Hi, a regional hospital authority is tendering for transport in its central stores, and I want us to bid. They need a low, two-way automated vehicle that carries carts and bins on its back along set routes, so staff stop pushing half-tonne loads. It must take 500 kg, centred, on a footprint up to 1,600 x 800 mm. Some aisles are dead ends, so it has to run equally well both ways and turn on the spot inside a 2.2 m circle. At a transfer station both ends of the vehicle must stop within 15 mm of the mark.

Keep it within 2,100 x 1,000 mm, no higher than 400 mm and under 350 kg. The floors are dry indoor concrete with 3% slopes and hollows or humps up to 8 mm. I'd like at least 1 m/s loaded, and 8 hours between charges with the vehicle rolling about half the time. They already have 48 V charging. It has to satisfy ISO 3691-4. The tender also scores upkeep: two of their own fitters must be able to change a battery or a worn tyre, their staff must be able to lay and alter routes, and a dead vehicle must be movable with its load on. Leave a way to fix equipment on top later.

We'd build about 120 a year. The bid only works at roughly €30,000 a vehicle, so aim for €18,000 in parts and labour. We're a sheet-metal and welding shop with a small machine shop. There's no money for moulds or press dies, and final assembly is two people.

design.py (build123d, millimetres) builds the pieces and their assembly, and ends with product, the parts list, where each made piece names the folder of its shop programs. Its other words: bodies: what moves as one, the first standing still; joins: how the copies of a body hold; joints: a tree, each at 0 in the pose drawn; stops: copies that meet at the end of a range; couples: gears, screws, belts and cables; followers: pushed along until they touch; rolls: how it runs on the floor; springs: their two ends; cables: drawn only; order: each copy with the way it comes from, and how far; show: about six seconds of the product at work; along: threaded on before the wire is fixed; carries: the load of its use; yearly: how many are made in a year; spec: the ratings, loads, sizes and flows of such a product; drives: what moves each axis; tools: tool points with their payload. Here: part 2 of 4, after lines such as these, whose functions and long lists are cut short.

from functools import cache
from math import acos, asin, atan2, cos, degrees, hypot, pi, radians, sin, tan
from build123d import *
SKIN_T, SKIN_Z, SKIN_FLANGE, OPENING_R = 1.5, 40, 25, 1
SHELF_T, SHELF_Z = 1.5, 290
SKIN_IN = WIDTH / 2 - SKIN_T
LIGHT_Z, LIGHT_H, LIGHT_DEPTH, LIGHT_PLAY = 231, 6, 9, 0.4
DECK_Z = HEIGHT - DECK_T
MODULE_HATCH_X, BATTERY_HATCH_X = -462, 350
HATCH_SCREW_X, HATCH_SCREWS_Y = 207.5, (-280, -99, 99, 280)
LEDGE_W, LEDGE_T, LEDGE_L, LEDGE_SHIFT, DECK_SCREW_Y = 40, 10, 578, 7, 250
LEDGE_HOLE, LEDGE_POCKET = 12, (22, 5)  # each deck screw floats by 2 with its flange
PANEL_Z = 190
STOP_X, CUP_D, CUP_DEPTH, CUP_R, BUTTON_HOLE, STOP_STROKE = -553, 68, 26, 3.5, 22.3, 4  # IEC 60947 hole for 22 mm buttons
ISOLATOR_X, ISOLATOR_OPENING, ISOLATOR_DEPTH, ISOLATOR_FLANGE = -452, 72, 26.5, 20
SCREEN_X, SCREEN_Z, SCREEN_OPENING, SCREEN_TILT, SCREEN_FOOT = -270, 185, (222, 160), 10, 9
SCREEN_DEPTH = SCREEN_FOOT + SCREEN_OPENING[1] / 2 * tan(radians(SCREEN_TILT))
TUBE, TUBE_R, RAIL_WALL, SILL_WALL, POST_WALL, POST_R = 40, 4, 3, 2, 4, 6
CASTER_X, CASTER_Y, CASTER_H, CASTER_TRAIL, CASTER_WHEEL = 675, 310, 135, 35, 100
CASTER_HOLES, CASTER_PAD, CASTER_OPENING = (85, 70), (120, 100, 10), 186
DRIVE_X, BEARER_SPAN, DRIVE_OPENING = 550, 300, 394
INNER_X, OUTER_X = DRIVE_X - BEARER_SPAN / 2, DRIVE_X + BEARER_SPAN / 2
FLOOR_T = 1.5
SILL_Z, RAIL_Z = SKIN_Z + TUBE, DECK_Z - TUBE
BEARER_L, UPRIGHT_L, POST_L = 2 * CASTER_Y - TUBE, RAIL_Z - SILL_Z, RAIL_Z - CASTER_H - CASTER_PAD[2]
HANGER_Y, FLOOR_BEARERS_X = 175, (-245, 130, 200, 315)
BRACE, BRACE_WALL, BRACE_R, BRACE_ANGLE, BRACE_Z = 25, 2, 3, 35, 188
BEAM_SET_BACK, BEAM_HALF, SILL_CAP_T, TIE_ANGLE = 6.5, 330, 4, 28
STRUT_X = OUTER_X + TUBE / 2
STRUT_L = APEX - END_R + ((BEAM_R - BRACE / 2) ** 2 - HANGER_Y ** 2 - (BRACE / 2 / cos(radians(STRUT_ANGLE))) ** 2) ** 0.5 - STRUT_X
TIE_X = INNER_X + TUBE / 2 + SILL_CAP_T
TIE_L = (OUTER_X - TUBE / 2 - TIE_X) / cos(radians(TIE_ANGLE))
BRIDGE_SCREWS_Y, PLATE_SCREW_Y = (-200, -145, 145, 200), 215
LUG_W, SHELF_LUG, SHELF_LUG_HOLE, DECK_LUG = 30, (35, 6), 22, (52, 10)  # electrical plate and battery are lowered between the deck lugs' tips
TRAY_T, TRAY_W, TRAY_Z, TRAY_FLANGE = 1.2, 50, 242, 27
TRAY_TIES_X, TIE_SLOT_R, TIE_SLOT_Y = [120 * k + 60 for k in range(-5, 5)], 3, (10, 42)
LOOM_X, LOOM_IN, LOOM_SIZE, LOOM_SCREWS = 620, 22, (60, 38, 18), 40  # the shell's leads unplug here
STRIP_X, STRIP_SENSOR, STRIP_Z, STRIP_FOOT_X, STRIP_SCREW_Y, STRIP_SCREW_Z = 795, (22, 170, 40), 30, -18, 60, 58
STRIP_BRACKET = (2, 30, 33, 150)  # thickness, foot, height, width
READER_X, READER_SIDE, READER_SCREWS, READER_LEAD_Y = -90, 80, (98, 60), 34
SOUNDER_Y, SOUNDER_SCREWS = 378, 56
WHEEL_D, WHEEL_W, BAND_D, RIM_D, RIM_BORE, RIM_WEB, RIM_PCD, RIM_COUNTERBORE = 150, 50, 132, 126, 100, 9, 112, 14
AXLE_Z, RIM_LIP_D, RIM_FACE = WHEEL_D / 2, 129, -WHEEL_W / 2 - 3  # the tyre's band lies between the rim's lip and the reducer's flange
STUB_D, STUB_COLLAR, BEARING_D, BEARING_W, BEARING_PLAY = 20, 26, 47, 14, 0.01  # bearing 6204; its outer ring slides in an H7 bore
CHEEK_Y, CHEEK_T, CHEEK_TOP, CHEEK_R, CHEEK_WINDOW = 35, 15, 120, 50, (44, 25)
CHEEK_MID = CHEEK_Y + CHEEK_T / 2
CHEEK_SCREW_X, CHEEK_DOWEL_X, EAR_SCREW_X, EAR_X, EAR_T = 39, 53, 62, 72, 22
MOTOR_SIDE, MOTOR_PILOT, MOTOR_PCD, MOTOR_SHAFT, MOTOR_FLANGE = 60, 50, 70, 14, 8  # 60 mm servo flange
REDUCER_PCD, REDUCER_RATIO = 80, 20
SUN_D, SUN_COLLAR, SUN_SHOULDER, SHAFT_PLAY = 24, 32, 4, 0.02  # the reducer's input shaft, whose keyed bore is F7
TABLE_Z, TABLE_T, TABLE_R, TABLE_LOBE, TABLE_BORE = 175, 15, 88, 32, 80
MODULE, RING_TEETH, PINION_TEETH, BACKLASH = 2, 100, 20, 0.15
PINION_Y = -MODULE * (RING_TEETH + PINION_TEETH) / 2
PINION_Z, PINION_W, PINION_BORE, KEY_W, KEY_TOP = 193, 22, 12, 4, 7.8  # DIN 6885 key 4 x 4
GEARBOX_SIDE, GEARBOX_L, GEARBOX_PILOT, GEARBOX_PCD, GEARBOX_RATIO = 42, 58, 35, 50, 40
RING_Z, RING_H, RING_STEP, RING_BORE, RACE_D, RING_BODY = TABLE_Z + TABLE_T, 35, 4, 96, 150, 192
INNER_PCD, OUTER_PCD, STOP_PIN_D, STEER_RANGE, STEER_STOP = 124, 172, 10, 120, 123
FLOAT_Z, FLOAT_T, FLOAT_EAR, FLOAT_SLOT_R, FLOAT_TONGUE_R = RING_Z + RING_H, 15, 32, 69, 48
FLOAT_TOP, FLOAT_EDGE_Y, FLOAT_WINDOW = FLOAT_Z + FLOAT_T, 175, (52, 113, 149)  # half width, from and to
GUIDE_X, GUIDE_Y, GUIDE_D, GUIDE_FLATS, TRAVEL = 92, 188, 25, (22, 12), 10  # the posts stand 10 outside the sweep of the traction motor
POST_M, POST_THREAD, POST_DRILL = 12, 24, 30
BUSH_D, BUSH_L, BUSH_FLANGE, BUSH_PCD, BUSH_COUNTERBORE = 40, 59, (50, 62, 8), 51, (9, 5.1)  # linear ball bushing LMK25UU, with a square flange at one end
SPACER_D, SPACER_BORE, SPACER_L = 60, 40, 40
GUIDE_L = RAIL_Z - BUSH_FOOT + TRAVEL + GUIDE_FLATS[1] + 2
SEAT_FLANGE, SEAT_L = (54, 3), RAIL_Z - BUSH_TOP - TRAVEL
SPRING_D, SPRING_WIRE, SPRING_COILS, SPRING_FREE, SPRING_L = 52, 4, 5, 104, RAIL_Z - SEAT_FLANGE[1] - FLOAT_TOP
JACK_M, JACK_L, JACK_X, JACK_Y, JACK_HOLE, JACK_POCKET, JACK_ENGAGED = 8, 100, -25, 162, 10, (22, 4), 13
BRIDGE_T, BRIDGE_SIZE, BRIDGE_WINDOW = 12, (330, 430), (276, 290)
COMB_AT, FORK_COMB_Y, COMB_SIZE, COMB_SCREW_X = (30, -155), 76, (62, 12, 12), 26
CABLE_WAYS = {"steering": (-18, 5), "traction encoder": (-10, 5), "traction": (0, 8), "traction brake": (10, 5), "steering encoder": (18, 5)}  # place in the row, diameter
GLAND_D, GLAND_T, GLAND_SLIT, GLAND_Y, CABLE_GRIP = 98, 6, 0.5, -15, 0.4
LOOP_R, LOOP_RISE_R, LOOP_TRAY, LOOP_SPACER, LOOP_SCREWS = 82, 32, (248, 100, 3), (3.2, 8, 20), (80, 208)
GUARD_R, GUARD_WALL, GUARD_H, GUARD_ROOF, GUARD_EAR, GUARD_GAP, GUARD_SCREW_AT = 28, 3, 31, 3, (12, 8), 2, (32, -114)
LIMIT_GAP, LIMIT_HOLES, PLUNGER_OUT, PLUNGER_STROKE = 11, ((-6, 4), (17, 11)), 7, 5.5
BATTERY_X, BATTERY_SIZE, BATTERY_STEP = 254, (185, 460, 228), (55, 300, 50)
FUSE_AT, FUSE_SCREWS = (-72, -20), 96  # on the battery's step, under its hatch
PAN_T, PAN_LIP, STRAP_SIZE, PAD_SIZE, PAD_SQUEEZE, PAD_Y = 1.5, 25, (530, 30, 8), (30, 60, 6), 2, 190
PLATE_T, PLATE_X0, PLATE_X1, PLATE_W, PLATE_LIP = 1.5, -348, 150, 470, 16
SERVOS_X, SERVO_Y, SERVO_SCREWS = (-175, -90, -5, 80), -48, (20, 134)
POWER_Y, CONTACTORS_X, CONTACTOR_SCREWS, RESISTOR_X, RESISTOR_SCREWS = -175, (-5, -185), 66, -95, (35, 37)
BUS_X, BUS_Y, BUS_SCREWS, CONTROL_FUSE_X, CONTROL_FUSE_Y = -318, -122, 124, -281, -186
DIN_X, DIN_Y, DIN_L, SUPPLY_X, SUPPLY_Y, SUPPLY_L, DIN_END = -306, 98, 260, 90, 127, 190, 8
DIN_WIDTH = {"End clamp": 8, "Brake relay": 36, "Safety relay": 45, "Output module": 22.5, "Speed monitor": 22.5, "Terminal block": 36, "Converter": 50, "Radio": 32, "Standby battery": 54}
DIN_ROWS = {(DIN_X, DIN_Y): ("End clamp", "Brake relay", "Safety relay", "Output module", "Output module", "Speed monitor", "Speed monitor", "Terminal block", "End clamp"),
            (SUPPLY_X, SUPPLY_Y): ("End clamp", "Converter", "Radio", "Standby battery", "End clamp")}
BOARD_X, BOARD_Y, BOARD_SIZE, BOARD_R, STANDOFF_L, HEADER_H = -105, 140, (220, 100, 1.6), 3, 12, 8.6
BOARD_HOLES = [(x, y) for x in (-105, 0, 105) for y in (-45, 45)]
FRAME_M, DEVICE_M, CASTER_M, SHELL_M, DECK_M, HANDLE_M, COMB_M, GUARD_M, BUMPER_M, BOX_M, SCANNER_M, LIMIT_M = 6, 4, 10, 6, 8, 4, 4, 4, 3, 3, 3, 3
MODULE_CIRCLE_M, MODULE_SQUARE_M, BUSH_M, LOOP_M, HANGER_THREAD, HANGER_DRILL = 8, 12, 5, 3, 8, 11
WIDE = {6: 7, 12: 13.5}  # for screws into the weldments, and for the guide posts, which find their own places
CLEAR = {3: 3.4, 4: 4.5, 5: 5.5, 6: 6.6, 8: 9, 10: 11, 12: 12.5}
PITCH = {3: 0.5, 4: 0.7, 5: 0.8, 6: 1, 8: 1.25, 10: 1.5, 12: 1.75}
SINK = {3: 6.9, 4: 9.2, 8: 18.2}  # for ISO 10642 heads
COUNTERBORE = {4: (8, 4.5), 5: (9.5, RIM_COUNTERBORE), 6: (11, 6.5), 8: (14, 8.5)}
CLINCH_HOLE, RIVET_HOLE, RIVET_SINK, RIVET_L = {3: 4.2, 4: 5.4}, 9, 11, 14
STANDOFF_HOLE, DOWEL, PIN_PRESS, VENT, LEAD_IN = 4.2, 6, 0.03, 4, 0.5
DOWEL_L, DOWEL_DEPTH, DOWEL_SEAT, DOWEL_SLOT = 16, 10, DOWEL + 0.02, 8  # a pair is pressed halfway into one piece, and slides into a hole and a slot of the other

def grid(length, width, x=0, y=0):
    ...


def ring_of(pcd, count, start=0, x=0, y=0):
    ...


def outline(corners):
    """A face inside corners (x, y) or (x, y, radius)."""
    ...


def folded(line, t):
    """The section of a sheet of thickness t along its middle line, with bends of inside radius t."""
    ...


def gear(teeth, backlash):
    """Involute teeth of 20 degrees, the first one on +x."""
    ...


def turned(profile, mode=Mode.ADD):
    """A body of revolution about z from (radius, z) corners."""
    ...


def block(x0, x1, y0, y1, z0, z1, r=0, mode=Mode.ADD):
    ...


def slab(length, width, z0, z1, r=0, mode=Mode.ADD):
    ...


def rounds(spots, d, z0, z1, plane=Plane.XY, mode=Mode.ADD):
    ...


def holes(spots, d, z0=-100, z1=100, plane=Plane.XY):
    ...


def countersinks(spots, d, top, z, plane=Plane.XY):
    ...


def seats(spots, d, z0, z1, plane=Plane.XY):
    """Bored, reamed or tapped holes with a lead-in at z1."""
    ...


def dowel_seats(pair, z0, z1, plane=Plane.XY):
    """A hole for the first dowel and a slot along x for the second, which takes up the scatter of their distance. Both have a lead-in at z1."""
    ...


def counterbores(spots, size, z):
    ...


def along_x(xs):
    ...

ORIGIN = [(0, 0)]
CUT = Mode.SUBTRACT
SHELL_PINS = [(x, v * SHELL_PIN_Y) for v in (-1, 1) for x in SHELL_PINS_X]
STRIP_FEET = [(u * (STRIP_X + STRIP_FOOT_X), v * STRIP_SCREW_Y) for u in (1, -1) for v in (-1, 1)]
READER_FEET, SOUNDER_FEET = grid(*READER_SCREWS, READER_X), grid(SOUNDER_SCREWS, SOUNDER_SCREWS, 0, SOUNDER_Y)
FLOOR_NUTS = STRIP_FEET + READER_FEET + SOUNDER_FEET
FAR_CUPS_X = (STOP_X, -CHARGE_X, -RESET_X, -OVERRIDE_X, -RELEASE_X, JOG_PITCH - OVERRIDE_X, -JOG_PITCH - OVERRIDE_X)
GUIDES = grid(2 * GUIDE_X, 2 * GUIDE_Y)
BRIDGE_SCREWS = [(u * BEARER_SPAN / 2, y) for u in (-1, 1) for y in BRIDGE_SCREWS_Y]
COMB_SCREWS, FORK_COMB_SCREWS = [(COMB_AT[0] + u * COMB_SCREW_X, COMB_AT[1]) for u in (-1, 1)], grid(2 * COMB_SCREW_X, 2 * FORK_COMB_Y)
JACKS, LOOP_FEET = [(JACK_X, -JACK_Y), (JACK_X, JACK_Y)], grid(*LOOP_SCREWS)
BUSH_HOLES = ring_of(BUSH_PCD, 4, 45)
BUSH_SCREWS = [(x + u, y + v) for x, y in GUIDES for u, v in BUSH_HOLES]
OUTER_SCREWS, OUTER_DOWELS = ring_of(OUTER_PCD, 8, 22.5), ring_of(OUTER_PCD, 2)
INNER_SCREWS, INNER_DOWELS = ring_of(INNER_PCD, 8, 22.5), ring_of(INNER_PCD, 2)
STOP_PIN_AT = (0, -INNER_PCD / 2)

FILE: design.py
# Each limit switch faces the pin where the steering range ends: x outward, y away from the pin
LIMITS = [Rot(0, 0, STEER_RANGE - 90) * Pos(INNER_PCD / 2, LIMIT_GAP, 5), Rot(0, 0, -STEER_RANGE - 90) * Pos(INNER_PCD / 2, -LIMIT_GAP, 5) * Rot(180, 0, 0)]
LIMIT_SCREWS = [tuple((at * Pos(x, y)).position)[:2] for at in LIMITS for x, y in LIMIT_HOLES]


def mirrored(quarter):
    half = quarter + [(-u, v, r) for u, v, r in quarter[::-1]]
    return outline(half + [(-u, -v, r) for u, v, r in half])


def make_bridge():
    with BuildPart() as p:
        slab(*BRIDGE_SIZE, 0, BRIDGE_T, 15)
        slab(*BRIDGE_WINDOW, 0, BRIDGE_T, 30, CUT)
        holes(GUIDES, WIDE[POST_M])
        holes(JACKS, JACK_HOLE)
        holes(JACKS, JACK_POCKET[0], BRIDGE_T - JACK_POCKET[1], BRIDGE_T)
        holes(BRIDGE_SCREWS, WIDE[FRAME_M])
        holes(COMB_SCREWS, COMB_M)
    return p.part


def make_floating_plate():
    x, y, inner = GUIDE_X + FLOAT_EAR, GUIDE_Y + FLOAT_EAR, GUIDE_X - FLOAT_EAR
    with BuildPart() as p:
        extrude(mirrored([(RING_BODY / 2 + 6, 50, 20), (x, GUIDE_Y - 40, 20), (x, y, FLOAT_EAR), (inner, y, FLOAT_EAR), (inner, FLOAT_EDGE_Y, 6)]), FLOAT_T)
        with BuildSketch() as slot:  # the ends of the arc are the steering's hard stops
            Circle(FLOAT_SLOT_R)
            a = radians(STEER_STOP - 90)
            root = STOP_PIN_D / 2 / cos(a)
            Polygon((0, root), (200 * cos(a), root + 200 * sin(a)), (-200 * cos(a), root + 200 * sin(a)), align=None, mode=CUT)
            Circle(FLOAT_TONGUE_R)
        extrude(slot.sketch, FLOAT_T, mode=CUT)
        for v in (-1, 1):
            block(-FLOAT_WINDOW[0], FLOAT_WINDOW[0], v * FLOAT_WINDOW[1], v * FLOAT_WINDOW[2], 0, FLOAT_T, 10, CUT)
        seats(GUIDES, BUSH_D, -FLOAT_T, 0, Plane.XY.rotated((180, 0, 0)))
        holes(BUSH_SCREWS, BUSH_M)
        dowel_seats(OUTER_DOWELS, -DOWEL_DEPTH, 0, Plane.XY.rotated((180, 0, 0)))
        holes(OUTER_SCREWS, CLEAR[8])
        holes(JACKS, JACK_M)
        holes(LIMIT_SCREWS, LIMIT_M)
        holes(LOOP_FEET, LOOP_M)
    return p.part


def make_guide_post():
    """Its top is drawn against the bridge, while a spanner holds the flats, which stand clear below the lower bushing."""
    r, (across, high) = GUIDE_D / 2, GUIDE_FLATS
    with BuildPart() as p:
        turned([(0, 0), (r - 1, 0), (r, 1), (r, GUIDE_L - LEAD_IN), (r - LEAD_IN, GUIDE_L), (0, GUIDE_L)])
        for v in (-1, 1):
            block(-r, r, v * across / 2, v * GUIDE_D, 0, high, mode=CUT)
        holes(ORIGIN, POST_M, GUIDE_L - POST_THREAD, GUIDE_L)
        holes(ORIGIN, POST_M - PITCH[POST_M], GUIDE_L - POST_DRILL, GUIDE_L)
    return p.part


def make_bush():
    """Its sleeve rises from the flange at z = 0."""
    side, corners, t = BUSH_FLANGE
    r, bore = BUSH_D / 2 - 0.01, GUIDE_D / 2 + 0.02
    with BuildPart() as p:
        slab(side, side, -t, 0)
        rounds(ORIGIN, corners, -t, 0, mode=Mode.INTERSECT)
        turned([(0, 0), (r, 0), (r, BUSH_L - t - 1), (r - 1, BUSH_L - t), (0, BUSH_L - t)])
        holes(ORIGIN, 2 * bore)
        holes(BUSH_HOLES, CLEAR[BUSH_M], -t, 0)
        holes(BUSH_HOLES, BUSH_COUNTERBORE[0], -t, BUSH_COUNTERBORE[1] - t)
    return p.part


def make_bush_spacer():
    """It stands between the flanges of a post's two bushings; four screws draw all three against the floating plate."""
    with BuildPart() as p:
        rounds(ORIGIN, SPACER_D, 0, SPACER_L)
        chamfer(p.edges().filter_by(GeomType.CIRCLE), LEAD_IN)
        holes(ORIGIN, SPACER_BORE)
        holes(BUSH_HOLES, CLEAR[BUSH_M])
    return p.part


SEAT_BORE, SEAT_D = GUIDE_D + 0.25, SPRING_D - 2 * SPRING_WIRE - 1
SEAT_OUTSIDE = [(SEAT_D / 2 - 1, SEAT_L), (SEAT_D / 2, SEAT_L - 1), (SEAT_D / 2, SEAT_FLANGE[1]), (SEAT_FLANGE[0] / 2, SEAT_FLANGE[1])]


def make_spring_seat():
    with BuildPart() as p:
        turned([(0, SEAT_L), *SEAT_OUTSIDE, (SEAT_FLANGE[0] / 2, 0), (0, 0)])
        seats(ORIGIN, SEAT_BORE, 0, SEAT_L)
    return p.part


def make_spring():
    with BuildPart() as p:
        rounds(ORIGIN, SPRING_D, 0, SPRING_L)
        holes(ORIGIN, SPRING_D - 2 * SPRING_WIRE)
    return p.part


def make_cable_comb():
    """Its slots open to y = 0, where the bridge or the turntable closes them."""
    length, height, t = COMB_SIZE
    with BuildPart() as p:
        extrude(outline([(-length / 2, 0), (-length / 2, -height, 1), (length / 2, -height, 1), (length / 2, 0)]), t)
        for x, d in CABLE_WAYS.values():
            extrude(outline([(x - d / 2, 0), (x - d / 2, CABLE_GRIP - d, d / 2), (x + d / 2, CABLE_GRIP - d, d / 2), (x + d / 2, 0)]), t, mode=CUT)
        holes([(-COMB_SCREW_X, t / 2), (COMB_SCREW_X, t / 2)], CLEAR[COMB_M], plane=Plane.XZ)
    return p.part


def make_loop_tray():
    """The cables' free loop slides on it, clear of the stop pin and the limit switches."""
    outside, inside, t = LOOP_TRAY
    with BuildPart() as p:
        rounds(ORIGIN, outside, 0, t)
        holes(ORIGIN, inside)
        holes(LOOP_FEET, CLEAR[LOOP_M])
        countersinks(LOOP_FEET, CLEAR[LOOP_M], SINK[LOOP_M], t)
    return p.part


def make_limit_switch():
    with BuildPart() as p:
        block(-10, 21, 0, 16, -5, 5, 2)
        holes(ORIGIN, 4.1, -4, 0, Plane.XZ)
        holes(ORIGIN, 6.1, -6 - PLUNGER_STROKE, -4, Plane.XZ)
        holes(LIMIT_HOLES, CLEAR[LIMIT_M])
    return p.part


def make_limit_plunger():
    with BuildPart() as p:
        rounds(ORIGIN, 4, -4, PLUNGER_OUT, Plane.XZ)
        rounds(ORIGIN, 6, -6, -4, Plane.XZ)
    return p.part


# ================================================================ steering
CHEEK_SCREWS, CHEEK_DOWELS, EAR_SCREWS = ([(-x, y), (x, y)] for x, y in ((CHEEK_SCREW_X, CHEEK_MID), (CHEEK_DOWEL_X, CHEEK_MID), (EAR_SCREW_X, -CHEEK_MID)))
GEARBOX_SCREWS = ring_of(GEARBOX_PCD, 4, 45, 0, PINION_Y)
GUARD_SCREWS = [(u * GUARD_SCREW_AT[0], GUARD_SCREW_AT[1]) for u in (-1, 1)]
RACE = [(RACE_D / 2, 12), (RACE_D / 2 + 5, 17), (RACE_D / 2, 22)]


def make_slewing_inner():
    top = RING_H - RING_STEP
    with BuildPart() as p:
        turned([(RING_BORE / 2, 0), (RACE_D / 2 - 0.05, 0), *((r - 0.05, z) for r, z in RACE), (RACE_D / 2 - 0.05, top), (RING_BORE / 2 + 1, top), (RING_BORE / 2, top - 1)])
        counterbores(INNER_SCREWS, 8, top)
        holes(INNER_DOWELS, DOWEL - PIN_PRESS, 0, DOWEL_DEPTH)
        holes([STOP_PIN_AT], STOP_PIN_D - PIN_PRESS, top - 15, top)
    return p.part


def make_slewing_outer():
    with BuildPart() as p:
        extrude(Pos(0, 0, RING_STEP) * gear(RING_TEETH, BACKLASH), 20)
        rounds(ORIGIN, RING_BODY, RING_STEP, RING_H)
        turned([(0, 0), (RACE_D / 2, 0), *RACE, (RACE_D / 2, RING_H), (0, RING_H)], CUT)
        holes(OUTER_SCREWS, 8, RING_H - 18, RING_H)
        holes(OUTER_DOWELS, DOWEL - PIN_PRESS, RING_H - DOWEL_DEPTH, RING_H)
    return p.part


def make_turntable():
    a = asin((TABLE_R - TABLE_LOBE) / -PINION_Y)
    with BuildPart() as p:
        with BuildSketch():
            Circle(TABLE_R)
            with Locations((0, PINION_Y)):
                Circle(TABLE_LOBE)
            Polygon(*[(u * r * cos(a), y - r * sin(a)) for u, r, y in ((1, TABLE_R, 0), (-1, TABLE_R, 0), (-1, TABLE_LOBE, PINION_Y), (1, TABLE_LOBE, PINION_Y))], align=None)
        extrude(amount=TABLE_T)
        holes(ORIGIN, TABLE_BORE)
        seats([(0, PINION_Y)], GEARBOX_PILOT, 0, TABLE_T)
        dowel_seats(INNER_DOWELS, 0, TABLE_T)
        dowel_seats(CHEEK_DOWELS, 0, TABLE_T)
        counterbores(GEARBOX_SCREWS, 4, TABLE_T)
        counterbores(CHEEK_SCREWS, 8, TABLE_T)
        holes(INNER_SCREWS + EAR_SCREWS, 8)
        holes(GUARD_SCREWS, GUARD_M)
        holes(FORK_COMB_SCREWS, COMB_M)
    return p.part


def make_pinion():
    with BuildPart() as p:
        extrude(gear(PINION_TEETH, BACKLASH), PINION_W)
        seats(ORIGIN, PINION_BORE, 0, PINION_W)
        block(0, KEY_TOP, -KEY_W / 2, KEY_W / 2, 0, PINION_W, mode=CUT)
    return p.part


def make_pinion_guard():
    """It stands on the turntable and closes the mesh from the sides and from above."""
    with BuildPart() as p:
        rounds([(0, PINION_Y)], 2 * GUARD_R, 0, GUARD_H)
        with BuildSketch(), Locations((0, GUARD_SCREW_AT[1])):
            SlotCenterToCenter(2 * GUARD_SCREW_AT[0], GUARD_EAR[0])
        extrude(amount=GUARD_EAR[1])
        holes([(0, PINION_Y)], 2 * (GUARD_R - GUARD_WALL), 0, GUARD_H - GUARD_ROOF)
        holes([(0, PINION_Y)], 10)
        holes(ORIGIN, MODULE * (RING_TEETH + 2) + 2 * GUARD_GAP, 0, GUARD_H - GUARD_ROOF)
        holes(ORIGIN, RING_BODY + 2 * GUARD_GAP)
        holes(GUARD_SCREWS, CLEAR[GUARD_M])
    return p.part


def make_steering_gearbox():
    with BuildPart() as p:
        slab(GEARBOX_SIDE + 4, GEARBOX_SIDE + 4, -12, 0, 5)
        rounds(ORIGIN, GEARBOX_SIDE, 10 - GEARBOX_L, -12)
        slab(GEARBOX_SIDE, GEARBOX_SIDE, -GEARBOX_L, 10 - GEARBOX_L, 4)
        turned([(0, 0), (GEARBOX_PILOT / 2 - 0.015, 0), (GEARBOX_PILOT / 2 - 0.015, 4.5), (GEARBOX_PILOT / 2 - 0.5, 5), (0, 5)])
        holes(ORIGIN, 16.1)
        holes(ORIGIN, 34.1, -44, -18)
        holes(ring_of(GEARBOX_PCD, 4, 45), 4, -12, 0)
    return p.part


def make_steering_shaft():
    seat = PINION_Z - TABLE_Z
    with BuildPart() as p:
        turned([(0, -43.95), (17, -43.95), (17, -18.05), (8, -18.05), (8, seat), (PINION_BORE / 2 - 0.01, seat), (PINION_BORE / 2 - 0.01, seat + PINION_W - 1),
                (PINION_BORE / 2 - 0.5, seat + PINION_W - 0.5), (0, seat + PINION_W - 0.5)])
        block(0, KEY_TOP - 0.3, -KEY_W / 2 + 0.01, KEY_W / 2 - 0.01, seat + 2, seat + PINION_W - 2)
        holes(ORIGIN, 4, seat + PINION_W - 14, seat + PINION_W)
    return p.part


def make_steering_motor():
    with BuildPart() as p:
        slab(40, 40, -GEARBOX_L - 67, -GEARBOX_L, 5)
        holes(ORIGIN, 8.1, -GEARBOX_L - 67, -GEARBOX_L)
        holes(ORIGIN, 21, -GEARBOX_L - 56, -GEARBOX_L - 12)
        block(-34, -20, -14, -2, -GEARBOX_L - 34, -GEARBOX_L - 16, 2)  # power socket
    return p.part


def make_steering_encoder():
    with BuildPart() as p:
        slab(40, 40, -GEARBOX_L - 85, -GEARBOX_L - 67, 5)
        holes(ORIGIN, 30, -GEARBOX_L - 78, -GEARBOX_L - 67)
        block(20, 34, -14, -2, -GEARBOX_L - 83, -GEARBOX_L - 67, 2)  # signal socket
    return p.part


def make_steering_rotor():
    with BuildPart() as p:
        rounds(ORIGIN, 8, -GEARBOX_L - 74, -44.5)
        rounds(ORIGIN, 20, -GEARBOX_L - 55.9, -GEARBOX_L - 12.1)
        rounds(ORIGIN, 26, -GEARBOX_L - 74, -GEARBOX_L - 72)
    return p.part


def make_cable_gland():
    with BuildPart() as p:
        with BuildSketch():
            Circle(GLAND_D / 2)
            for k, (x, d) in enumerate(CABLE_WAYS.values()):  # each cable is laid in through its slit, plug and all
                with Locations(Pos(x, GLAND_Y) * Rot(0, 0, (180, -110, 90, -70, 0)[k])):
                    Circle((d - CABLE_GRIP) / 2, mode=CUT)
                    Rectangle(GLAND_D, GLAND_SLIT, align=(Align.MIN, Align.CENTER), mode=CUT)
        extrude(amount=GLAND_T)
    return p.part


# ================================================================ traction: z runs along the axle, toward the motor
CHEEK_H = TABLE_Z - AXLE_Z
CHEEK_TOP_PLANE = Plane((0, CHEEK_H, CHEEK_T / 2), (1, 0, 0), (0, 1, 0))
CHEEK_THREAD, CHEEK_DRILL, CHEEK_DOWEL_DEPTH = 17, 22, 9
MOTOR_SCREWS, REDUCER_SCREWS, RIM_SCREWS = ring_of(MOTOR_PCD, 4, 45), ring_of(REDUCER_PCD, 6), ring_of(RIM_PCD, 8)
MOTOR_Z = CHEEK_Y + CHEEK_T


def cheek_outline(shoulder, top=CHEEK_H):
    """Round about the axle, with a window for the cables in its top edge."""
    window, deep = CHEEK_WINDOW
    side = [(CHEEK_R, -CHEEK_R, CHEEK_R), *shoulder, (shoulder[-1][0], top, 0), (window / 2, top, 0), (window / 2, CHEEK_H - deep, 6)]
    return outline(side + [(-x, y, r) for x, y, r in side[::-1]])


MOTOR_SHOULDER, BEARING_EAR = [(CHEEK_R, 25, 40), (CHEEK_TOP / 2, CHEEK_H - 35, 40)], [(CHEEK_R, CHEEK_H - EAR_T, 4), (EAR_X, CHEEK_H - EAR_T, 2)]


def make_motor_cheek():
    with BuildPart() as p:
        extrude(cheek_outline(MOTOR_SHOULDER), CHEEK_T)
        holes(along_x((-CHEEK_SCREW_X, CHEEK_SCREW_X)), 8, -CHEEK_THREAD, 0, CHEEK_TOP_PLANE)
        holes(along_x((-CHEEK_SCREW_X, CHEEK_SCREW_X)), 8 - PITCH[8], -CHEEK_DRILL, 0, CHEEK_TOP_PLANE)
        seats(along_x((-CHEEK_DOWEL_X, CHEEK_DOWEL_X)), DOWEL - PIN_PRESS, -CHEEK_DOWEL_DEPTH, 0, CHEEK_TOP_PLANE)
        seats(ORIGIN, MOTOR_PILOT, 0, CHEEK_T)
        counterbores(REDUCER_SCREWS, 6, CHEEK_T)
        holes(MOTOR_SCREWS, 5)
    return p.part


def make_bearing_cheek():
    """It centres itself on the bearing, and its two screws come from below: the wheel comes off with the drive unit in place."""
    with BuildPart() as p:
        extrude(cheek_outline(BEARING_EAR), CHEEK_T)
        holes(along_x((-EAR_SCREW_X, EAR_SCREW_X)), CLEAR[8], -EAR_T, 0, CHEEK_TOP_PLANE)
        seats(ORIGIN, BEARING_D + BEARING_PLAY, 0, CHEEK_T)
    return p.part


STUB_END = -CHEEK_MID - BEARING_W / 2  # the reducer's own bearings locate the wheel; the 6204 is pressed home on the stub, and floats in the cheek
STUB_SHOULDER = STUB_END + BEARING_W
RIM_PRESS, STUB_PRESS = 0.08, 0.01  # a knurl raises the tyre's seat further; the stub is k6
RIM_SEAT, STUB_SEAT = (RIM_D + RIM_PRESS) / 2, (STUB_D + STUB_PRESS) / 2
RIM_STUB = [(STUB_SEAT - 1, STUB_END), (STUB_SEAT, STUB_END + 1), (STUB_SEAT, STUB_SHOULDER), (STUB_COLLAR / 2, STUB_SHOULDER), (STUB_COLLAR / 2, RIM_FACE),
               (RIM_LIP_D / 2 - LEAD_IN, RIM_FACE), (RIM_LIP_D / 2, RIM_FACE + LEAD_IN)]
RIM_TYRE_SEAT = [(RIM_LIP_D / 2, -WHEEL_W / 2), (RIM_SEAT, -WHEEL_W / 2), (RIM_SEAT, WHEEL_W / 2 - 1), (RIM_SEAT - 1, WHEEL_W / 2)]


def make_rim():
    with BuildPart() as p:
        turned([(0, STUB_END), *RIM_STUB, *RIM_TYRE_SEAT, (0, WHEEL_W / 2)])
        seats(ORIGIN, RIM_BORE, RIM_FACE + RIM_WEB, WHEEL_W / 2)
        holes(RIM_SCREWS, CLEAR[5])
        holes(RIM_SCREWS, COUNTERBORE[5][0], RIM_FACE, RIM_FACE + RIM_COUNTERBORE)
    return p.part


def make_tyre():
    with BuildPart() as p:
        turned([(BAND_D / 2, -WHEEL_W / 2), (WHEEL_D / 2, -WHEEL_W / 2, 5), (WHEEL_D / 2, WHEEL_W / 2, 5), (BAND_D / 2, WHEEL_W / 2)])
    return p.part


def make_tyre_band():
    with BuildPart() as p:
        rounds(ORIGIN, BAND_D, -WHEEL_W / 2, WHEEL_W / 2)
        holes(ORIGIN, RIM_D)
    return p.part


def make_reducer_carrier():
    pilot = MOTOR_PILOT / 2 - 0.015
    with BuildPart() as p:
        turned([(SUN_D / 2 + 0.1, SUN_SHOULDER + 0.1), (SUN_COLLAR / 2 + 0.1, SUN_SHOULDER + 0.1), (SUN_COLLAR / 2 + 0.1, -11.9), (40, -11.9), (40, 4), (44, 8), (40, 12), (40, 22), (46, 22), (46, CHEEK_Y), (pilot, CHEEK_Y), (pilot, CHEEK_Y + 4.5),
                (pilot - 0.5, CHEEK_Y + 5), (SUN_D / 2 + 0.1, CHEEK_Y + 5)])
        holes(REDUCER_SCREWS, 6, CHEEK_Y - 12, CHEEK_Y)
    return p.part


def make_reducer_hub():
    r = RIM_BORE / 2 - 0.02
    with BuildPart() as p:
        turned([(0, -17), (r - 1, -17), (r, -16), (r, WHEEL_W / 2), (RIM_LIP_D / 2, WHEEL_W / 2), (RIM_LIP_D / 2, CHEEK_Y - 2), (46.1, CHEEK_Y - 2), (46.1, 21.9),
                (40.1, 21.9), (40.1, 12), (44.1, 8), (40.1, 4), (40.1, -12), (0, -12)])
        holes(RIM_SCREWS, 5, WHEEL_W / 2, CHEEK_Y)
    return p.part


def make_reducer_sun():
    """The motor's greased shaft slides into its bore by hand, and the key carries the torque."""
    with BuildPart() as p:
        rounds(ORIGIN, SUN_D, -11.9, CHEEK_Y + 4)
        rounds(ORIGIN, SUN_COLLAR, -11.9, SUN_SHOULDER)  # the reducer's input bearing, which holds it endways
        seats(ORIGIN, MOTOR_SHAFT + SHAFT_PLAY, MOTOR_Z - 32, CHEEK_Y + 4)
        block(0, 9.3, -2.5, 2.5, MOTOR_Z - 32, MOTOR_Z, mode=CUT)
    return p.part


def servo_body(z0, z1):
    """The square case, with its corners hollowed for the flange screws."""
    slab(MOTOR_SIDE, MOTOR_SIDE, z0, z1, 4)
    for x, y in grid(80, 80):
        block(x - 20, x + 20, y - 20, y + 20, z0, z1, 4.5, CUT)


def make_traction_motor():
    with BuildPart() as p:
        servo_body(MOTOR_FLANGE, 76)
        slab(MOTOR_SIDE, MOTOR_SIDE, 0, MOTOR_FLANGE, 4)
        rounds(ORIGIN, MOTOR_PILOT - 0.03, -3, 0)
        holes(ORIGIN, MOTOR_SHAFT + 0.1)
        holes(ORIGIN, 33, 16, 66)
        holes(MOTOR_SCREWS, CLEAR[5], 0, MOTOR_FLANGE)
        block(-8, 8, MOTOR_SIDE / 2, MOTOR_SIDE / 2 + 14, 53, 73, 2)  # power socket
    return p.part


def make_traction_brake():
    with BuildPart() as p:
        servo_body(76, 110)
        holes(ORIGIN, MOTOR_SHAFT + 0.1, 76, 110)
        holes(ORIGIN, 45, 92, 98)
        block(-15, -5, MOTOR_SIDE / 2, MOTOR_SIDE / 2 + 12, 84, 98, 2)  # brake socket
    return p.part


def make_traction_encoder():
    with BuildPart() as p:
        servo_body(110, 134)
        holes(ORIGIN, 40, 110, 126)
        block(5, 15, MOTOR_SIDE / 2, MOTOR_SIDE / 2 + 12, 114, 128, 2)  # signal socket
    return p.part


def make_traction_rotor():
    with BuildPart() as p:
        rounds(ORIGIN, MOTOR_SHAFT, -30, 120)
        rounds(ORIGIN, 32, 16.1, 65.9)
        rounds(ORIGIN, 44, 92.2, 97.8)  # brake disc
        rounds(ORIGIN, 34, 118, 120)  # code disc
        block(0, 9, -2.5, 2.5, -28, -8)  # key 5 x 5
    return p.part


def make_bearing_inner():
    with BuildPart() as p:
        rounds(ORIGIN, 28.6, 0, BEARING_W)
        holes(ORIGIN, STUB_D)
    return p.part


def make_bearing_outer():
    with BuildPart() as p:
        rounds(ORIGIN, BEARING_D, 0, BEARING_W)
        holes(ORIGIN, 28.7)
        holes(ORIGIN, 39, 0, 0.3)
        holes(ORIGIN, 39, BEARING_W - 0.3, BEARING_W)
    return p.part


# ================================================================ caster: the origin is on the floor under its swivel
def make_caster_plate():
    with BuildPart() as p:
        slab(115, 100, CASTER_H - 5, CASTER_H, 10)
        turned([(0, 113), (16, 113), (16, 117), (10, 117), (10, 122), (38, 122, 3), (38, CASTER_H - 5), (0, CASTER_H - 5)])
        holes(grid(*CASTER_HOLES), CLEAR[CASTER_M], 0, CASTER_H)
    return p.part


def make_caster_fork():
    axle = (-CASTER_TRAIL, CASTER_WHEEL / 2)
    leg = outline([(28, 110), (-30, 110), (-CASTER_TRAIL - 16, 62, 20), (-CASTER_TRAIL - 16, 34, 14), (-CASTER_TRAIL + 14, 34, 14), (28, 98, 10)])
    with BuildPart() as p:
        turned([(0, 108), (38, 108, 3), (38, 121.95, 3), (10.05, 121.95), (10.05, 117.05), (16.05, 117.05), (16.05, 112.95), (0, 112.95)])
        for y in (18, -22):
            extrude(Plane.XZ.offset(y) * leg, 4, dir=(0, -1, 0))
        rounds([axle], 12, -25, 25, Plane.XZ)
        for y in (22, -26):
            with BuildSketch(Plane.XZ.offset(y)), Locations(axle):
                RegularPolygon(9, 6, major_radius=False)
            extrude(amount=4)
    return p.part


def make_caster_wheel():
    r = CASTER_WHEEL / 2
    with BuildPart() as p:
        half = [(6.05, 17.9), (18, 17.9), (18, 8), (36, 8), (38, 16), (r, 16, 5)]
        turned([(c[0], -c[1], *c[2:]) for c in half] + half[::-1])
    return p.part


# ================================================================ electrics
LOOM_FEET = [(u * LOOM_X + w * LOOM_SCREWS / 2, LOOM_IN) for u in (1, -1) for w in (-1, 1)]

def make_cable_tray():
    """Its flange lies on y = 0, and its top on z = 0."""
    with BuildPart() as p:
        extrude(Plane.YZ * folded([(TRAY_T / 2, -TRAY_FLANGE), (TRAY_T / 2, -TRAY_T / 2), (TRAY_W, -TRAY_T / 2)], TRAY_T), OUTER_X + TUBE / 2, both=True)
        for x in TRAY_TIES_X:
            block(x - TIE_SLOT_R, x + TIE_SLOT_R, *TIE_SLOT_Y, -TRAY_T, 0, TIE_SLOT_R, CUT)
        holes(LOOM_FEET, CLINCH_HOLE[DEVICE_M])
    return p.part


def make_loom_connector():
    length, width, height = LOOM_SIZE
    with BuildPart() as p:
        slab(length, width, 0, height, 3)
        block(-0.5, 0.5, -width, width, height - 1, height, mode=CUT)
        holes(along_x((-LOOM_SCREWS / 2, LOOM_SCREWS / 2)), CLEAR[DEVICE_M])
    return p.part


SERVO_FEET = [(x + u * SERVO_SCREWS[0] / 2, SERVO_Y + u * SERVO_SCREWS[1] / 2) for x in SERVOS_X for u in (-1, 1)]
CONTACTOR_FEET = [(x, POWER_Y + u * CONTACTOR_SCREWS / 2) for x in CONTACTORS_X for u in (-1, 1)]
POWER_FEET = ([(x, y + u * span / 2) for x, y, span in ((BUS_X, BUS_Y, BUS_SCREWS), (CONTROL_FUSE_X, CONTROL_FUSE_Y, CONTACTOR_SCREWS)) for u in (-1, 1)]
              + grid(*RESISTOR_SCREWS, RESISTOR_X, POWER_Y))
DIN_FEET = [(x, y + u * (length / 2 - DIN_END)) for x, y, length in ((DIN_X, DIN_Y, DIN_L), (SUPPLY_X, SUPPLY_Y, SUPPLY_L)) for u in (-1, 1)]
PLATE_NUTS = SERVO_FEET + CONTACTOR_FEET + POWER_FEET + DIN_FEET
PLATE_SCREWS = [(x, u * PLATE_SCREW_Y) for x in FLOOR_BEARERS_X[:2] for u in (-1, 1)]
STANDOFFS = [(BOARD_X + x, BOARD_Y + y) for x, y in BOARD_HOLES]
GROMMET_AT, GROMMET_HOLE = (READER_X, READER_LEAD_Y), 12


def make_electrical_plate():
    y = (PLATE_W - PLATE_T) / 2
    with BuildPart() as p:
        extrude(Plane.YZ.offset(PLATE_X0) * folded([(-y, PLATE_LIP), (-y, PLATE_T / 2), (y, PLATE_T / 2), (y, PLATE_LIP)], PLATE_T), PLATE_X1 - PLATE_X0, dir=(1, 0, 0))
        holes(PLATE_SCREWS, WIDE[FRAME_M])
        holes(PLATE_NUTS, CLINCH_HOLE[DEVICE_M])
        holes(STANDOFFS, STANDOFF_HOLE)
        holes([GROMMET_AT], GROMMET_HOLE)
    return p.part


BATTERY_TOP = SILL_Z + PAN_T + BATTERY_SIZE[2]
STRAP_Z, STRAP_HOLES = BATTERY_TOP + PAD_SIZE[2] - PAD_SQUEEZE, along_x((-DECK_SCREW_Y, DECK_SCREW_Y))


def make_battery_strap():
    with BuildPart() as p:
        Box(*STRAP_SIZE)
        holes(STRAP_HOLES, CLEAR[DECK_M])
    return p.part


def make_battery_pad():
    with BuildPart() as p:
        slab(*PAD_SIZE[:2], -PAD_SIZE[2], 0)
    return p.part


BATTERY_LEADS_Y, BATTERY_LEAD_Z = {"plus": -95, "minus": -130, "data": 56, "pilot": 88, "charge": 120}, BATTERY_TOP - BATTERY_STEP[2] / 2
FUSE_FEET, STEP_H, STEP_THREAD = [(FUSE_AT[0], FUSE_AT[1] + v * FUSE_SCREWS / 2) for v in (-1, 1)], BATTERY_SIZE[2] - BATTERY_STEP[2], 8


def make_battery():
    """Its sockets lie in a step of the lid, where a hand reaches them through the hatch."""
    (length, width, height), (inset, span, drop) = BATTERY_SIZE, BATTERY_STEP
    with BuildPart() as p:
        slab(length, width, 0, height)
        fillet(p.edges(), 4)
        block(-length, inset - length / 2, -span / 2, span / 2, height - drop, height, 6, CUT)
        for y in (-110, 110):  # grips
            block(-25, 75, y - 20, y + 20, height - 24, height, 6, CUT)
            rounds([(y, height - 7)], 10, -26, 76, Plane.YZ)
        holes([(y, height - drop / 2) for y in BATTERY_LEADS_Y.values()], 20, -length, inset + 3 - length / 2, Plane.YZ)  # keyed sockets
        holes(FUSE_FEET, DEVICE_M, STEP_H - STEP_THREAD, STEP_H)
    return p.part


SERVO_PLUG_Z, SERVO_PLUGS = 44, {"supply": (-26, -48), "motor": (0, -48), "brake": (26, -48), "encoder": (-26, 48), "limit 1": (0, 48), "limit 2": (26, 48),
                                 "can in": (-26, 24), "encoder tap": (0, 24), "can out": (26, 24), "stop in": (-26, -26), "stop out": (26, -26)}


def make_servo_drive():
    with BuildPart() as p:
        slab(80, SERVO_SCREWS[1] + 12, 0, 3, 3)
        slab(80, 120, 3, 34, 3)
        for y in range(-16, 14, 7):
            block(-32, 32, y, y + 3, 30, 34, mode=CUT)
        for x, y in SERVO_PLUGS.values():
            block(x - 10, x + 10, y - 6, y + 6, 34, SERVO_PLUG_Z, 1)
        holes([(u * SERVO_SCREWS[0] / 2, u * SERVO_SCREWS[1] / 2) for u in (-1, 1)], CLEAR[4])
    return p.part


CONTACTOR_STUD, CONTACTOR_H = 13, 68


def make_contactor():
    with BuildPart() as p:
        slab(22, CONTACTOR_SCREWS + 14, 0, 3, 10)
        turned([(0, 0), (26, 0), (26, 54, 3), (0, 54)])
        rounds(along_x((-CONTACTOR_STUD, CONTACTOR_STUD)), 14, 54, CONTACTOR_H)
        block(-1.5, 1.5, -14, 14, 54, CONTACTOR_H)
        block(-5, 5, 16, 23, 54, 60, 1)  # coil and mirror contact socket
        holes([(0, -CONTACTOR_SCREWS / 2), (0, CONTACTOR_SCREWS / 2)], CLEAR[4])
    return p.part


RESISTOR_TAG, RESISTOR_H = 38, 18


def make_precharge_resistor():
    with BuildPart() as p:
        slab(65, 47, 0, 3, 2)
        slab(65, 27, 3, 26)
        for y in (-8, 0, 8):
            block(-33, 33, y - 1, y + 1, 23, 26, mode=CUT)
        slab(2 * RESISTOR_TAG + 8, 8, RESISTOR_H - 8, RESISTOR_H, 2)  # shrouded tags
        holes(grid(*RESISTOR_SCREWS), CLEAR[DEVICE_M])
    return p.part


BUS_H, BUS_WAYS = 34, [-44 + 22 * k for k in range(5)]


def make_bus_block():
    with BuildPart() as p:
        slab(BUS_SCREWS + 12, 44, 0, 3, 4)
        slab(110, 44, 3, BUS_H - 6, 3)
        rounds([(x, y) for x in BUS_WAYS for y in (-11, 11)], 13, BUS_H - 6, BUS_H)
        holes(along_x((-BUS_SCREWS / 2, BUS_SCREWS / 2)), CLEAR[4])
    return p.part


FUSE_STUD, FUSE_H = 26, 30


def make_fuse():
    with BuildPart() as p:
        slab(FUSE_SCREWS + 12, 32, 0, 3, 4)
        slab(80, 32, 3, 18, 4)
        slab(28, 20, 18, 28, 2)
        rounds(along_x((-FUSE_STUD, FUSE_STUD)), 14, 18, FUSE_H)
        holes(along_x((-FUSE_SCREWS / 2, FUSE_SCREWS / 2)), CLEAR[4])
    return p.part


CONTROL_FUSE_H, CONTROL_FUSE_STUD = 26, 15


def make_control_fuse():
    with BuildPart() as p:
        slab(20, CONTACTOR_SCREWS + 12, 0, 3, 4)
        slab(20, 48, 3, CONTROL_FUSE_H, 3)
        slab(6, 19, CONTROL_FUSE_H, CONTROL_FUSE_H + 7, 1)
        holes([(0, -CONTACTOR_SCREWS / 2), (0, CONTACTOR_SCREWS / 2)], CLEAR[DEVICE_M])
    return p.part


def make_din_rail(length):
    """EN 60715 top hat, 35 x 7.5."""
    half = [(13.5, 0), (13.5, 6.5), (17.5, 6.5), (17.5, 7.5), (12.5, 7.5), (12.5, 1)]
    with BuildPart() as p:
        extrude(Plane.YZ * outline(half + [(-y, z) for y, z in half[::-1]]), length / 2, both=True)
        holes(along_x((DIN_END - length / 2, length / 2 - DIN_END)), CLEAR[4])
    return p.part


def din_module(width, length, height):
    """A case with a stepped top, and a foot that hooks under the rail."""
    half = [(17.5, 7.5), (17.5, 6.5), (16.9, 6.5), (18, 4), (length / 2, 4), (length / 2, height), (length / 2 - 18, height), (length / 2 - 18, height + 10, 2)]
    extrude(Plane.YZ * outline(half + [(-c[0], *c[1:]) for c in half[::-1]]), width / 2, both=True)


DIN_H, DIN_CASE, DIN_ROW = 70, 80, 31


def make_din_case(name):
    with BuildPart() as p:
        din_module(DIN_WIDTH[name], DIN_CASE, DIN_H)
    return p.part


def make_converter():
    with BuildPart() as p:
        din_module(DIN_WIDTH["Converter"], DIN_CASE, DIN_H)
        for x in range(-20, 20, 7):
            block(x, x + 3, -16, 16, DIN_H + 6, DIN_H + 10, mode=CUT)
    return p.part


def make_terminals():
    with BuildPart() as p:
        din_module(DIN_WIDTH["Terminal block"], DIN_CASE, DIN_H)
        for x in range(-12, 13, 6):
            block(x - 0.3, x + 0.3, -40, 40, DIN_H + 4, DIN_H + 10, mode=CUT)
    return p.part


def make_end_clamp():
    with BuildPart() as p:
        din_module(DIN_WIDTH["End clamp"], 50, 22)
    return p.part


def make_controller_board():
    with BuildPart() as p:
        slab(*BOARD_SIZE[:2], 0, BOARD_SIZE[2], BOARD_R)
        holes(BOARD_HOLES, 3.2)
    return p.part


def make_grommet():
    with BuildPart() as p:
        turned([(2.5, -2.5), (GROMMET_HOLE / 2, -2.5), (7, -1), (7, 0), (GROMMET_HOLE / 2, 0), (GROMMET_HOLE / 2, PLATE_T), (8, PLATE_T), (8, PLATE_T + 2), (2.5, PLATE_T + 2)])
    return p.part


STRIP_SLOT = (CLEAR[4], 10)


def make_strip_bracket():
    t, foot, height, width = STRIP_BRACKET
    with BuildPart() as p:
        extrude(Plane.XZ * folded([(-foot, t / 2), (-t / 2, t / 2), (-t / 2, height)], t), width / 2, both=True)
        holes([(STRIP_FOOT_X, -STRIP_SCREW_Y), (STRIP_FOOT_X, STRIP_SCREW_Y)], CLEAR[4])
        with BuildSketch(Plane.YZ), Locations(*((u * STRIP_SCREW_Y / 2, STRIP_SCREW_Z - SKIN_Z) for u in (-1, 1))):
            SlotOverall(STRIP_SLOT[1], STRIP_SLOT[0], rotation=90)
        extrude(amount=-t, mode=CUT)
    return p.part


def make_strip_sensor():
    length, width, height = STRIP_SENSOR
    with BuildPart() as p:
        block(0, length, -width / 2, width / 2, 0, height, 3)
        rounds([(length / 2, 70)], 10, height, height + 8)
        holes([(u * STRIP_SCREW_Y / 2, STRIP_SCREW_Z - STRIP_Z) for u in (-1, 1)], 4, 0, 9, Plane.YZ)
    return p.part


def make_tag_reader():
    with BuildPart() as p:
        slab(READER_SIDE, READER_SIDE, -10, 20, 5)
        slab(READER_SCREWS[0] + 14, READER_SIDE, 0, 3, 5)
        rounds([(0, READER_LEAD_Y)], 10, 20, 26)
        holes(grid(*READER_SCREWS), CLEAR[4])
    return p.part


def make_sounder():
    with BuildPart() as p:
        slab(SOUNDER_SCREWS + 12, SOUNDER_SCREWS + 12, 0, 3, 6)
        turned([(0, 16), (8, 14), (26, 0), (30, 0), (30, 22), (18, 26), (18, 38), (0, 38)])
        turned([(0, 0), (26, 0), (8, 14), (0, 16)], CUT)
        holes(grid(SOUNDER_SCREWS, SOUNDER_SCREWS), CLEAR[4])
    return p.part


# ================================================================ standard parts
def hex_socket(across, top, depth):
    with BuildSketch(Plane.XY.offset(top)) as socket:
        RegularPolygon(across / 2, 6, major_radius=False)
    extrude(socket.sketch, -depth, mode=CUT)


def shank(d, length):
    return [(0, -length), (0.4 * d, -length), (d / 2, 0.1 * d - length)]


@cache
def make_screw(standard, d, length):
    with BuildPart() as p:
        if standard == "ISO4762":
            r, key = {3: (2.75, 2.5), 4: (3.5, 3), 5: (4.25, 4), 6: (5, 5), 8: (6.5, 6), 10: (8, 8), 12: (9, 10)}[d]
            turned([*shank(d, length), (d / 2, 0), (r, 0), (r, 0.9 * d), (r - 0.1 * d, d), (0, d)])
            hex_socket(key, d, 0.55 * d)
        elif standard == "ISO7380":
            r, key = {3: (2.85, 2), 4: (3.8, 2.5), 5: (4.75, 3), 6: (5.25, 4)}[d]
            turned([*shank(d, length), (d / 2, 0), (r, 0), (r, 0.08 * d), (0.6 * r, 0.55 * d, 0.5 * d), (0, 0.55 * d)])
            hex_socket(key, 0.55 * d, 0.35 * d)
        elif standard == "ISO7380-2":
            r, key = {6: (6.8, 4), 8: (8.9, 5)}[d]
            turned([*shank(d, length), (d / 2, 0), (r, 0), (r, 0.19 * d), (0.8 * r, 0.19 * d), (0.5 * r, 0.55 * d, 0.5 * d), (0, 0.55 * d)])
            hex_socket(key, 0.55 * d, 0.35 * d)
        elif standard == "ISO4026":
            turned([*shank(d, length), (d / 2, 0), (0, 0)])
            hex_socket(d / 2, 0, 0.4 * length)
        else:
            turned([*shank(d, length), (d / 2, -0.62 * d), (1.12 * d, 0), (0, 0)])
            hex_socket({3: 2, 4: 2.5, 8: 5}[d], 0, 0.4 * d)
    return p.part


@cache
def make_nut(d, height, insert=0):
    r = {8: 13, 12: 18}[d] / 2
    with BuildPart() as p:
        with BuildSketch():
            RegularPolygon(r, 6, major_radius=False)
        extrude(amount=height)
        if insert:
            turned([(0, height), (0.94 * r, height), (0.8 * r, height + insert), (0, height + insert)])
        holes(ORIGIN, d)
    return p.part


def make_jack_stud():
    with BuildPart() as p:
        turned([*shank(JACK_M, JACK_L), (JACK_M / 2, 0), (0, 0)])
    return p.part


@cache
def make_washer(bore, d, t):
    with BuildPart() as p:
        rounds(ORIGIN, d, 0, t)
        holes(ORIGIN, bore)
    return p.part


@cache
def make_dowel(d, length):
    with BuildPart() as p:
        turned([(0, 0), (0.4 * d, 0), (d / 2, 0.1 * d), (d / 2, length - 0.1 * d), (0.4 * d, length), (0, length)])
    return p.part


@cache
def make_clinch_nut(size):
    across, height = {3: (6.3, 1.5), 4: (7.9, 2)}[size]
    with BuildPart() as p:
        turned([(size / 2, -0.9), (CLINCH_HOLE[size] / 2, -0.9), (CLINCH_HOLE[size] / 2, 0), (across / 2, 0), (across / 2, height), (size / 2, height)])
    return p.part


def make_rivet_nut():
    with BuildPart() as p:
        turned([(FRAME_M / 2, -RIVET_L), (RIVET_HOLE / 2, -RIVET_L), (RIVET_HOLE / 2, (RIVET_HOLE - RIVET_SINK) / 2), (RIVET_SINK / 2, 0), (FRAME_M / 2, 0)])
    return p.part


# ================================================================ where the copies go
def facing(point, way, across=None):
    return Location(Plane(point, x_dir=across, z_dir=way))


def at(spots, z=0, frame=Location()):
    return [frame * Pos(x, y, z) for x, y in spots]


def under(spots, z, frame=Location()):
    """Screws whose heads point to -z."""
    return [place * Rot(180, 0, 0) for place in at(spots, z, frame)]


def sunk(size):
    return (SINK[size] - 2.24 * size) / 2


def each(frames, *places):
    return [frame * place for frame in frames for place in places]


def near_side(x, z, depth):
    return facing((x, depth - SKIN_IN, z), (0, -1, 0), (1, 0, 0))


def standing(x, v, y, z):
    """A tube on end, with its hole toward the middle."""
    return facing((x, v * y, z), (0, -v, 0), (0, 0, 1))


SIDES = (-1, 1)
HALF_TURN = Rot(0, 0, 180)
ENDS = [Location(), HALF_TURN]
UNIT_NAMES, UNITS_X = ("front", "rear"), (DRIVE_X, -DRIVE_X)
UNITS = at(along_x(UNITS_X))
AXLES = each(UNITS, facing((0, 0, AXLE_Z), (0, 1, 0), (-1, 0, 0)))
GEARMOTORS = each(UNITS, Pos(0, PINION_Y, TABLE_Z))
PINIONS = each(GEARMOTORS, Rot(0, 0, 180 / PINION_TEETH))
CASTER_SPOTS = grid(2 * CASTER_X, 2 * CASTER_Y)
CASTERS = at(CASTER_SPOTS)
HATCHES_X = (MODULE_HATCH_X, BATTERY_HATCH_X)
LEDGES = [Pos(x + u * (HATCH_SCREW_X + LEDGE_SHIFT), 0, DECK_Z - LEDGE_T / 2) * Rot(0, 0, 90 * u) for x in HATCHES_X for u in SIDES]
LUG_TOPS = [(x + u * HATCH_SCREW_X, DECK_Z - LEDGE_T) for x in HATCHES_X for u in SIDES] + [(BATTERY_X, STRAP_Z)]  # under the ledges, and under the battery's strap
CUPS = [near_side(STOP_X, PANEL_Z, CUP_DEPTH)] + [HALF_TURN * near_side(x, PANEL_Z, CUP_DEPTH) for x in FAR_CUPS_X]
ISOLATOR = near_side(ISOLATOR_X, PANEL_Z, ISOLATOR_DEPTH)
SCREEN = near_side(SCREEN_X, SCREEN_Z, SCREEN_DEPTH) * Rot(-SCREEN_TILT, 0, 0)
LIGHTS = each(ENDS, Pos(0, 0, LIGHT_Z), Pos(0, 0, LIGHT_Z) * Rot(180, 0, 0))
SHELF_UNDER, FLOOR_UNDER, BOARD_Z = SHELF_Z - SHELF_T, SKIN_Z - FLOOR_T, SILL_Z + STANDOFF_L
BRIDGE_TOP, LOOP_Z, BEAM_Z, POCKET_Z = RAIL_Z + BRIDGE_T, FLOAT_TOP + LOOP_SPACER[2], SKIN_Z + BRACE / 2, LEDGE_T / 2 - LEDGE_POCKET[1]
POST_WASHER = (13, 24, 2.5)
MIRRORS = [Location(), Rot(180, 0, 0)]  # a mitred tube is turned over for the other side
SIGNAL_TRAY = HALF_TURN * Pos(0, -BEARER_L / 2, TRAY_Z)
BATTERY = Pos(BATTERY_X, 0, SILL_Z + PAN_T)
ALONG_Y = Rot(0, 0, 90)
DIN_SPOTS = {name: [] for name in DIN_WIDTH}  # side by side, each row centred on its rail
for (rail_x, rail_y), row in DIN_ROWS.items():
    widths = [DIN_WIDTH[name] for name in row]
    for k, name in enumerate(row):
        DIN_SPOTS[name].append((rail_x, rail_y - sum(widths) / 2 + sum(widths[:k]) + widths[k] / 2))

PLACES = {
    "Floor plate": [Pos(0, 0, FLOOR_UNDER)],
    "Sill": [Pos(0, v * CASTER_Y, SILL_Z - TUBE / 2) for v in SIDES],
    "Sill cap": [facing((u * (INNER_X + TUBE / 2), v * CASTER_Y, SILL_Z - TUBE / 2), (u, 0, 0), (0, 1, 0)) for u in (1, -1) for v in (-u, u)],
    "Tie": each(each(at(ORIGIN, BEAM_Z), *ENDS), *each(MIRRORS, Pos(TIE_X, -CASTER_Y) * Rot(0, 0, TIE_ANGLE) * Pos(TIE_L / 2, 0))),
    "Nose strut": each(each(at(ORIGIN, BEAM_Z), *ENDS), *each(MIRRORS, Pos(STRUT_X + STRUT_L / 2, -HANGER_Y))),
    "Bumper beam": each(ENDS, Pos(0, 0, BEAM_Z)),
    "Bulkhead": each(ENDS, Pos(DRIVE_X - DRIVE_OPENING / 2, 0, SKIN_Z)),
    "Shell pin": at(SHELL_PINS, FLOOR_UNDER),
    "Floor bearer": [Pos(x, 0, SILL_Z - TUBE / 2) * Rot(0, 0, 90) for x in FLOOR_BEARERS_X],
    "Upright": [standing(u * INNER_X, v, CASTER_Y, SILL_Z + UPRIGHT_L / 2) for u in SIDES for v in SIDES]
    + [standing(u * OUTER_X, v, HANGER_Y, SKIN_Z + UPRIGHT_L / 2) for u in SIDES for v in SIDES],
    "Caster post": [standing(u * OUTER_X, v, CASTER_Y, RAIL_Z - POST_L / 2) for u in SIDES for v in SIDES],
    "Caster pad": at(CASTER_SPOTS, CASTER_H),
    "Brace": [facing((u * DRIVE_X, v * CASTER_Y, BRACE_Z), (0, -u, 0), (u * cos(radians(BRACE_ANGLE)), 0, sin(radians(BRACE_ANGLE)))) for u in SIDES for v in SIDES],
    "Drive bearer": [Pos(u * x, 0, RAIL_Z - TUBE / 2) * Rot(0, 0, 90) for u in SIDES for x in (INNER_X, OUTER_X)],
    "Top rail": [Pos(0, v * CASTER_Y, DECK_Z - TUBE / 2) for v in SIDES],
    "Deck lug": [Pos(x, v * BEARER_L / 2, z - DECK_LUG[1]) * Rot(0, 0, -90 * v) for v in SIDES for x, z in LUG_TOPS],
    "Shelf lug": [Pos(u * x, v * (CASTER_Y + TUBE / 2), SHELF_UNDER - SHELF_LUG[1]) * Rot(0, 0, 90 * v) for v in SIDES for u in SIDES for x in (INNER_X, OUTER_X)],
    "Battery pan": [Pos(BATTERY_X, 0, SILL_Z)],
    "Caster plate": CASTERS,
    "Caster fork": CASTERS,
    "Caster wheel": each(CASTERS, Pos(-CASTER_TRAIL, 0, CASTER_WHEEL / 2) * Rot(90, 0, 0)),
    "Caster screw": each(CASTERS, *under(grid(*CASTER_HOLES), CASTER_H - 5)),
    "Cable tray": each(ENDS, Pos(0, -BEARER_L / 2, TRAY_Z)),
    "Loom nut": under(LOOM_FEET, -TRAY_T, SIGNAL_TRAY),
    "Loom connector": [Pos(u * LOOM_X, BEARER_L / 2 - LOOM_IN, TRAY_Z) for u in (1, -1)],
    "Loom screw": at(LOOM_FEET, LOOM_SIZE[2], SIGNAL_TRAY),
    "Rivet nut": each(UNITS, *at(BRIDGE_SCREWS, RAIL_Z)) + at(PLATE_SCREWS, SILL_Z),
    "Floor nut": under(FLOOR_NUTS, FLOOR_UNDER),
    "Strip bracket": each(ENDS, Pos(STRIP_X, 0, SKIN_Z)),
    "Strip sensor": each(ENDS, Pos(STRIP_X, 0, STRIP_Z)),
    "Strip sensor screw": each(ENDS, *(facing((STRIP_X - STRIP_BRACKET[0], v * STRIP_SCREW_Y / 2, STRIP_SCREW_Z), (-1, 0, 0)) for v in SIDES)),
    "Tag reader": [Pos(READER_X, 0, SKIN_Z)],
    "Sounder": [Pos(0, SOUNDER_Y, SKIN_Z)],
    "Floor screw": at(STRIP_FEET, SKIN_Z + STRIP_BRACKET[0]) + at(READER_FEET + SOUNDER_FEET, SKIN_Z + 3),
    # traction
    "Motor cheek": each(AXLES, Pos(0, 0, CHEEK_Y)),
    "Bearing cheek": each(AXLES, Pos(0, 0, -CHEEK_Y - CHEEK_T)),
    "Hub reducer carrier": AXLES,
    "Hub reducer output": AXLES,
    "Hub reducer sun": AXLES,
    "Reducer screw": each(AXLES, *at(REDUCER_SCREWS, MOTOR_Z - COUNTERBORE[6][1])),
    "Rim": AXLES,
    "Tyre": AXLES,
    "Tyre band": AXLES,
    "Rim screw": each(AXLES, *under(RIM_SCREWS, RIM_FACE + RIM_COUNTERBORE)),
    "Wheel bearing inner": each(AXLES, Pos(0, 0, STUB_END)),
    "Wheel bearing outer": each(AXLES, Pos(0, 0, STUB_END)),
    "Traction motor": each(AXLES, Pos(0, 0, MOTOR_Z)),
    "Traction brake": each(AXLES, Pos(0, 0, MOTOR_Z)),
    "Traction encoder": each(AXLES, Pos(0, 0, MOTOR_Z)),
    "Traction rotor": each(AXLES, Pos(0, 0, MOTOR_Z)),
    "Motor screw": each(AXLES, *at(MOTOR_SCREWS, MOTOR_Z + MOTOR_FLANGE)),
    # steering
    "Dowel": each(UNITS, *at(CHEEK_DOWELS, TABLE_Z - DOWEL_L / 2), *at(INNER_DOWELS, RING_Z - DOWEL_L / 2), *at(OUTER_DOWELS, FLOAT_Z - DOWEL_L / 2)),
    "Turntable": each(UNITS, Pos(0, 0, TABLE_Z)),
    "Cheek screw": each(UNITS, *at(CHEEK_SCREWS, RING_Z - COUNTERBORE[8][1])),
    "Ear screw": each(UNITS, *under(EAR_SCREWS, TABLE_Z - EAR_T)),
    "Steering gearbox": GEARMOTORS,
    "Steering shaft": PINIONS,
    "Steering motor": GEARMOTORS,
    "Steering encoder": GEARMOTORS,
    "Steering rotor": GEARMOTORS,
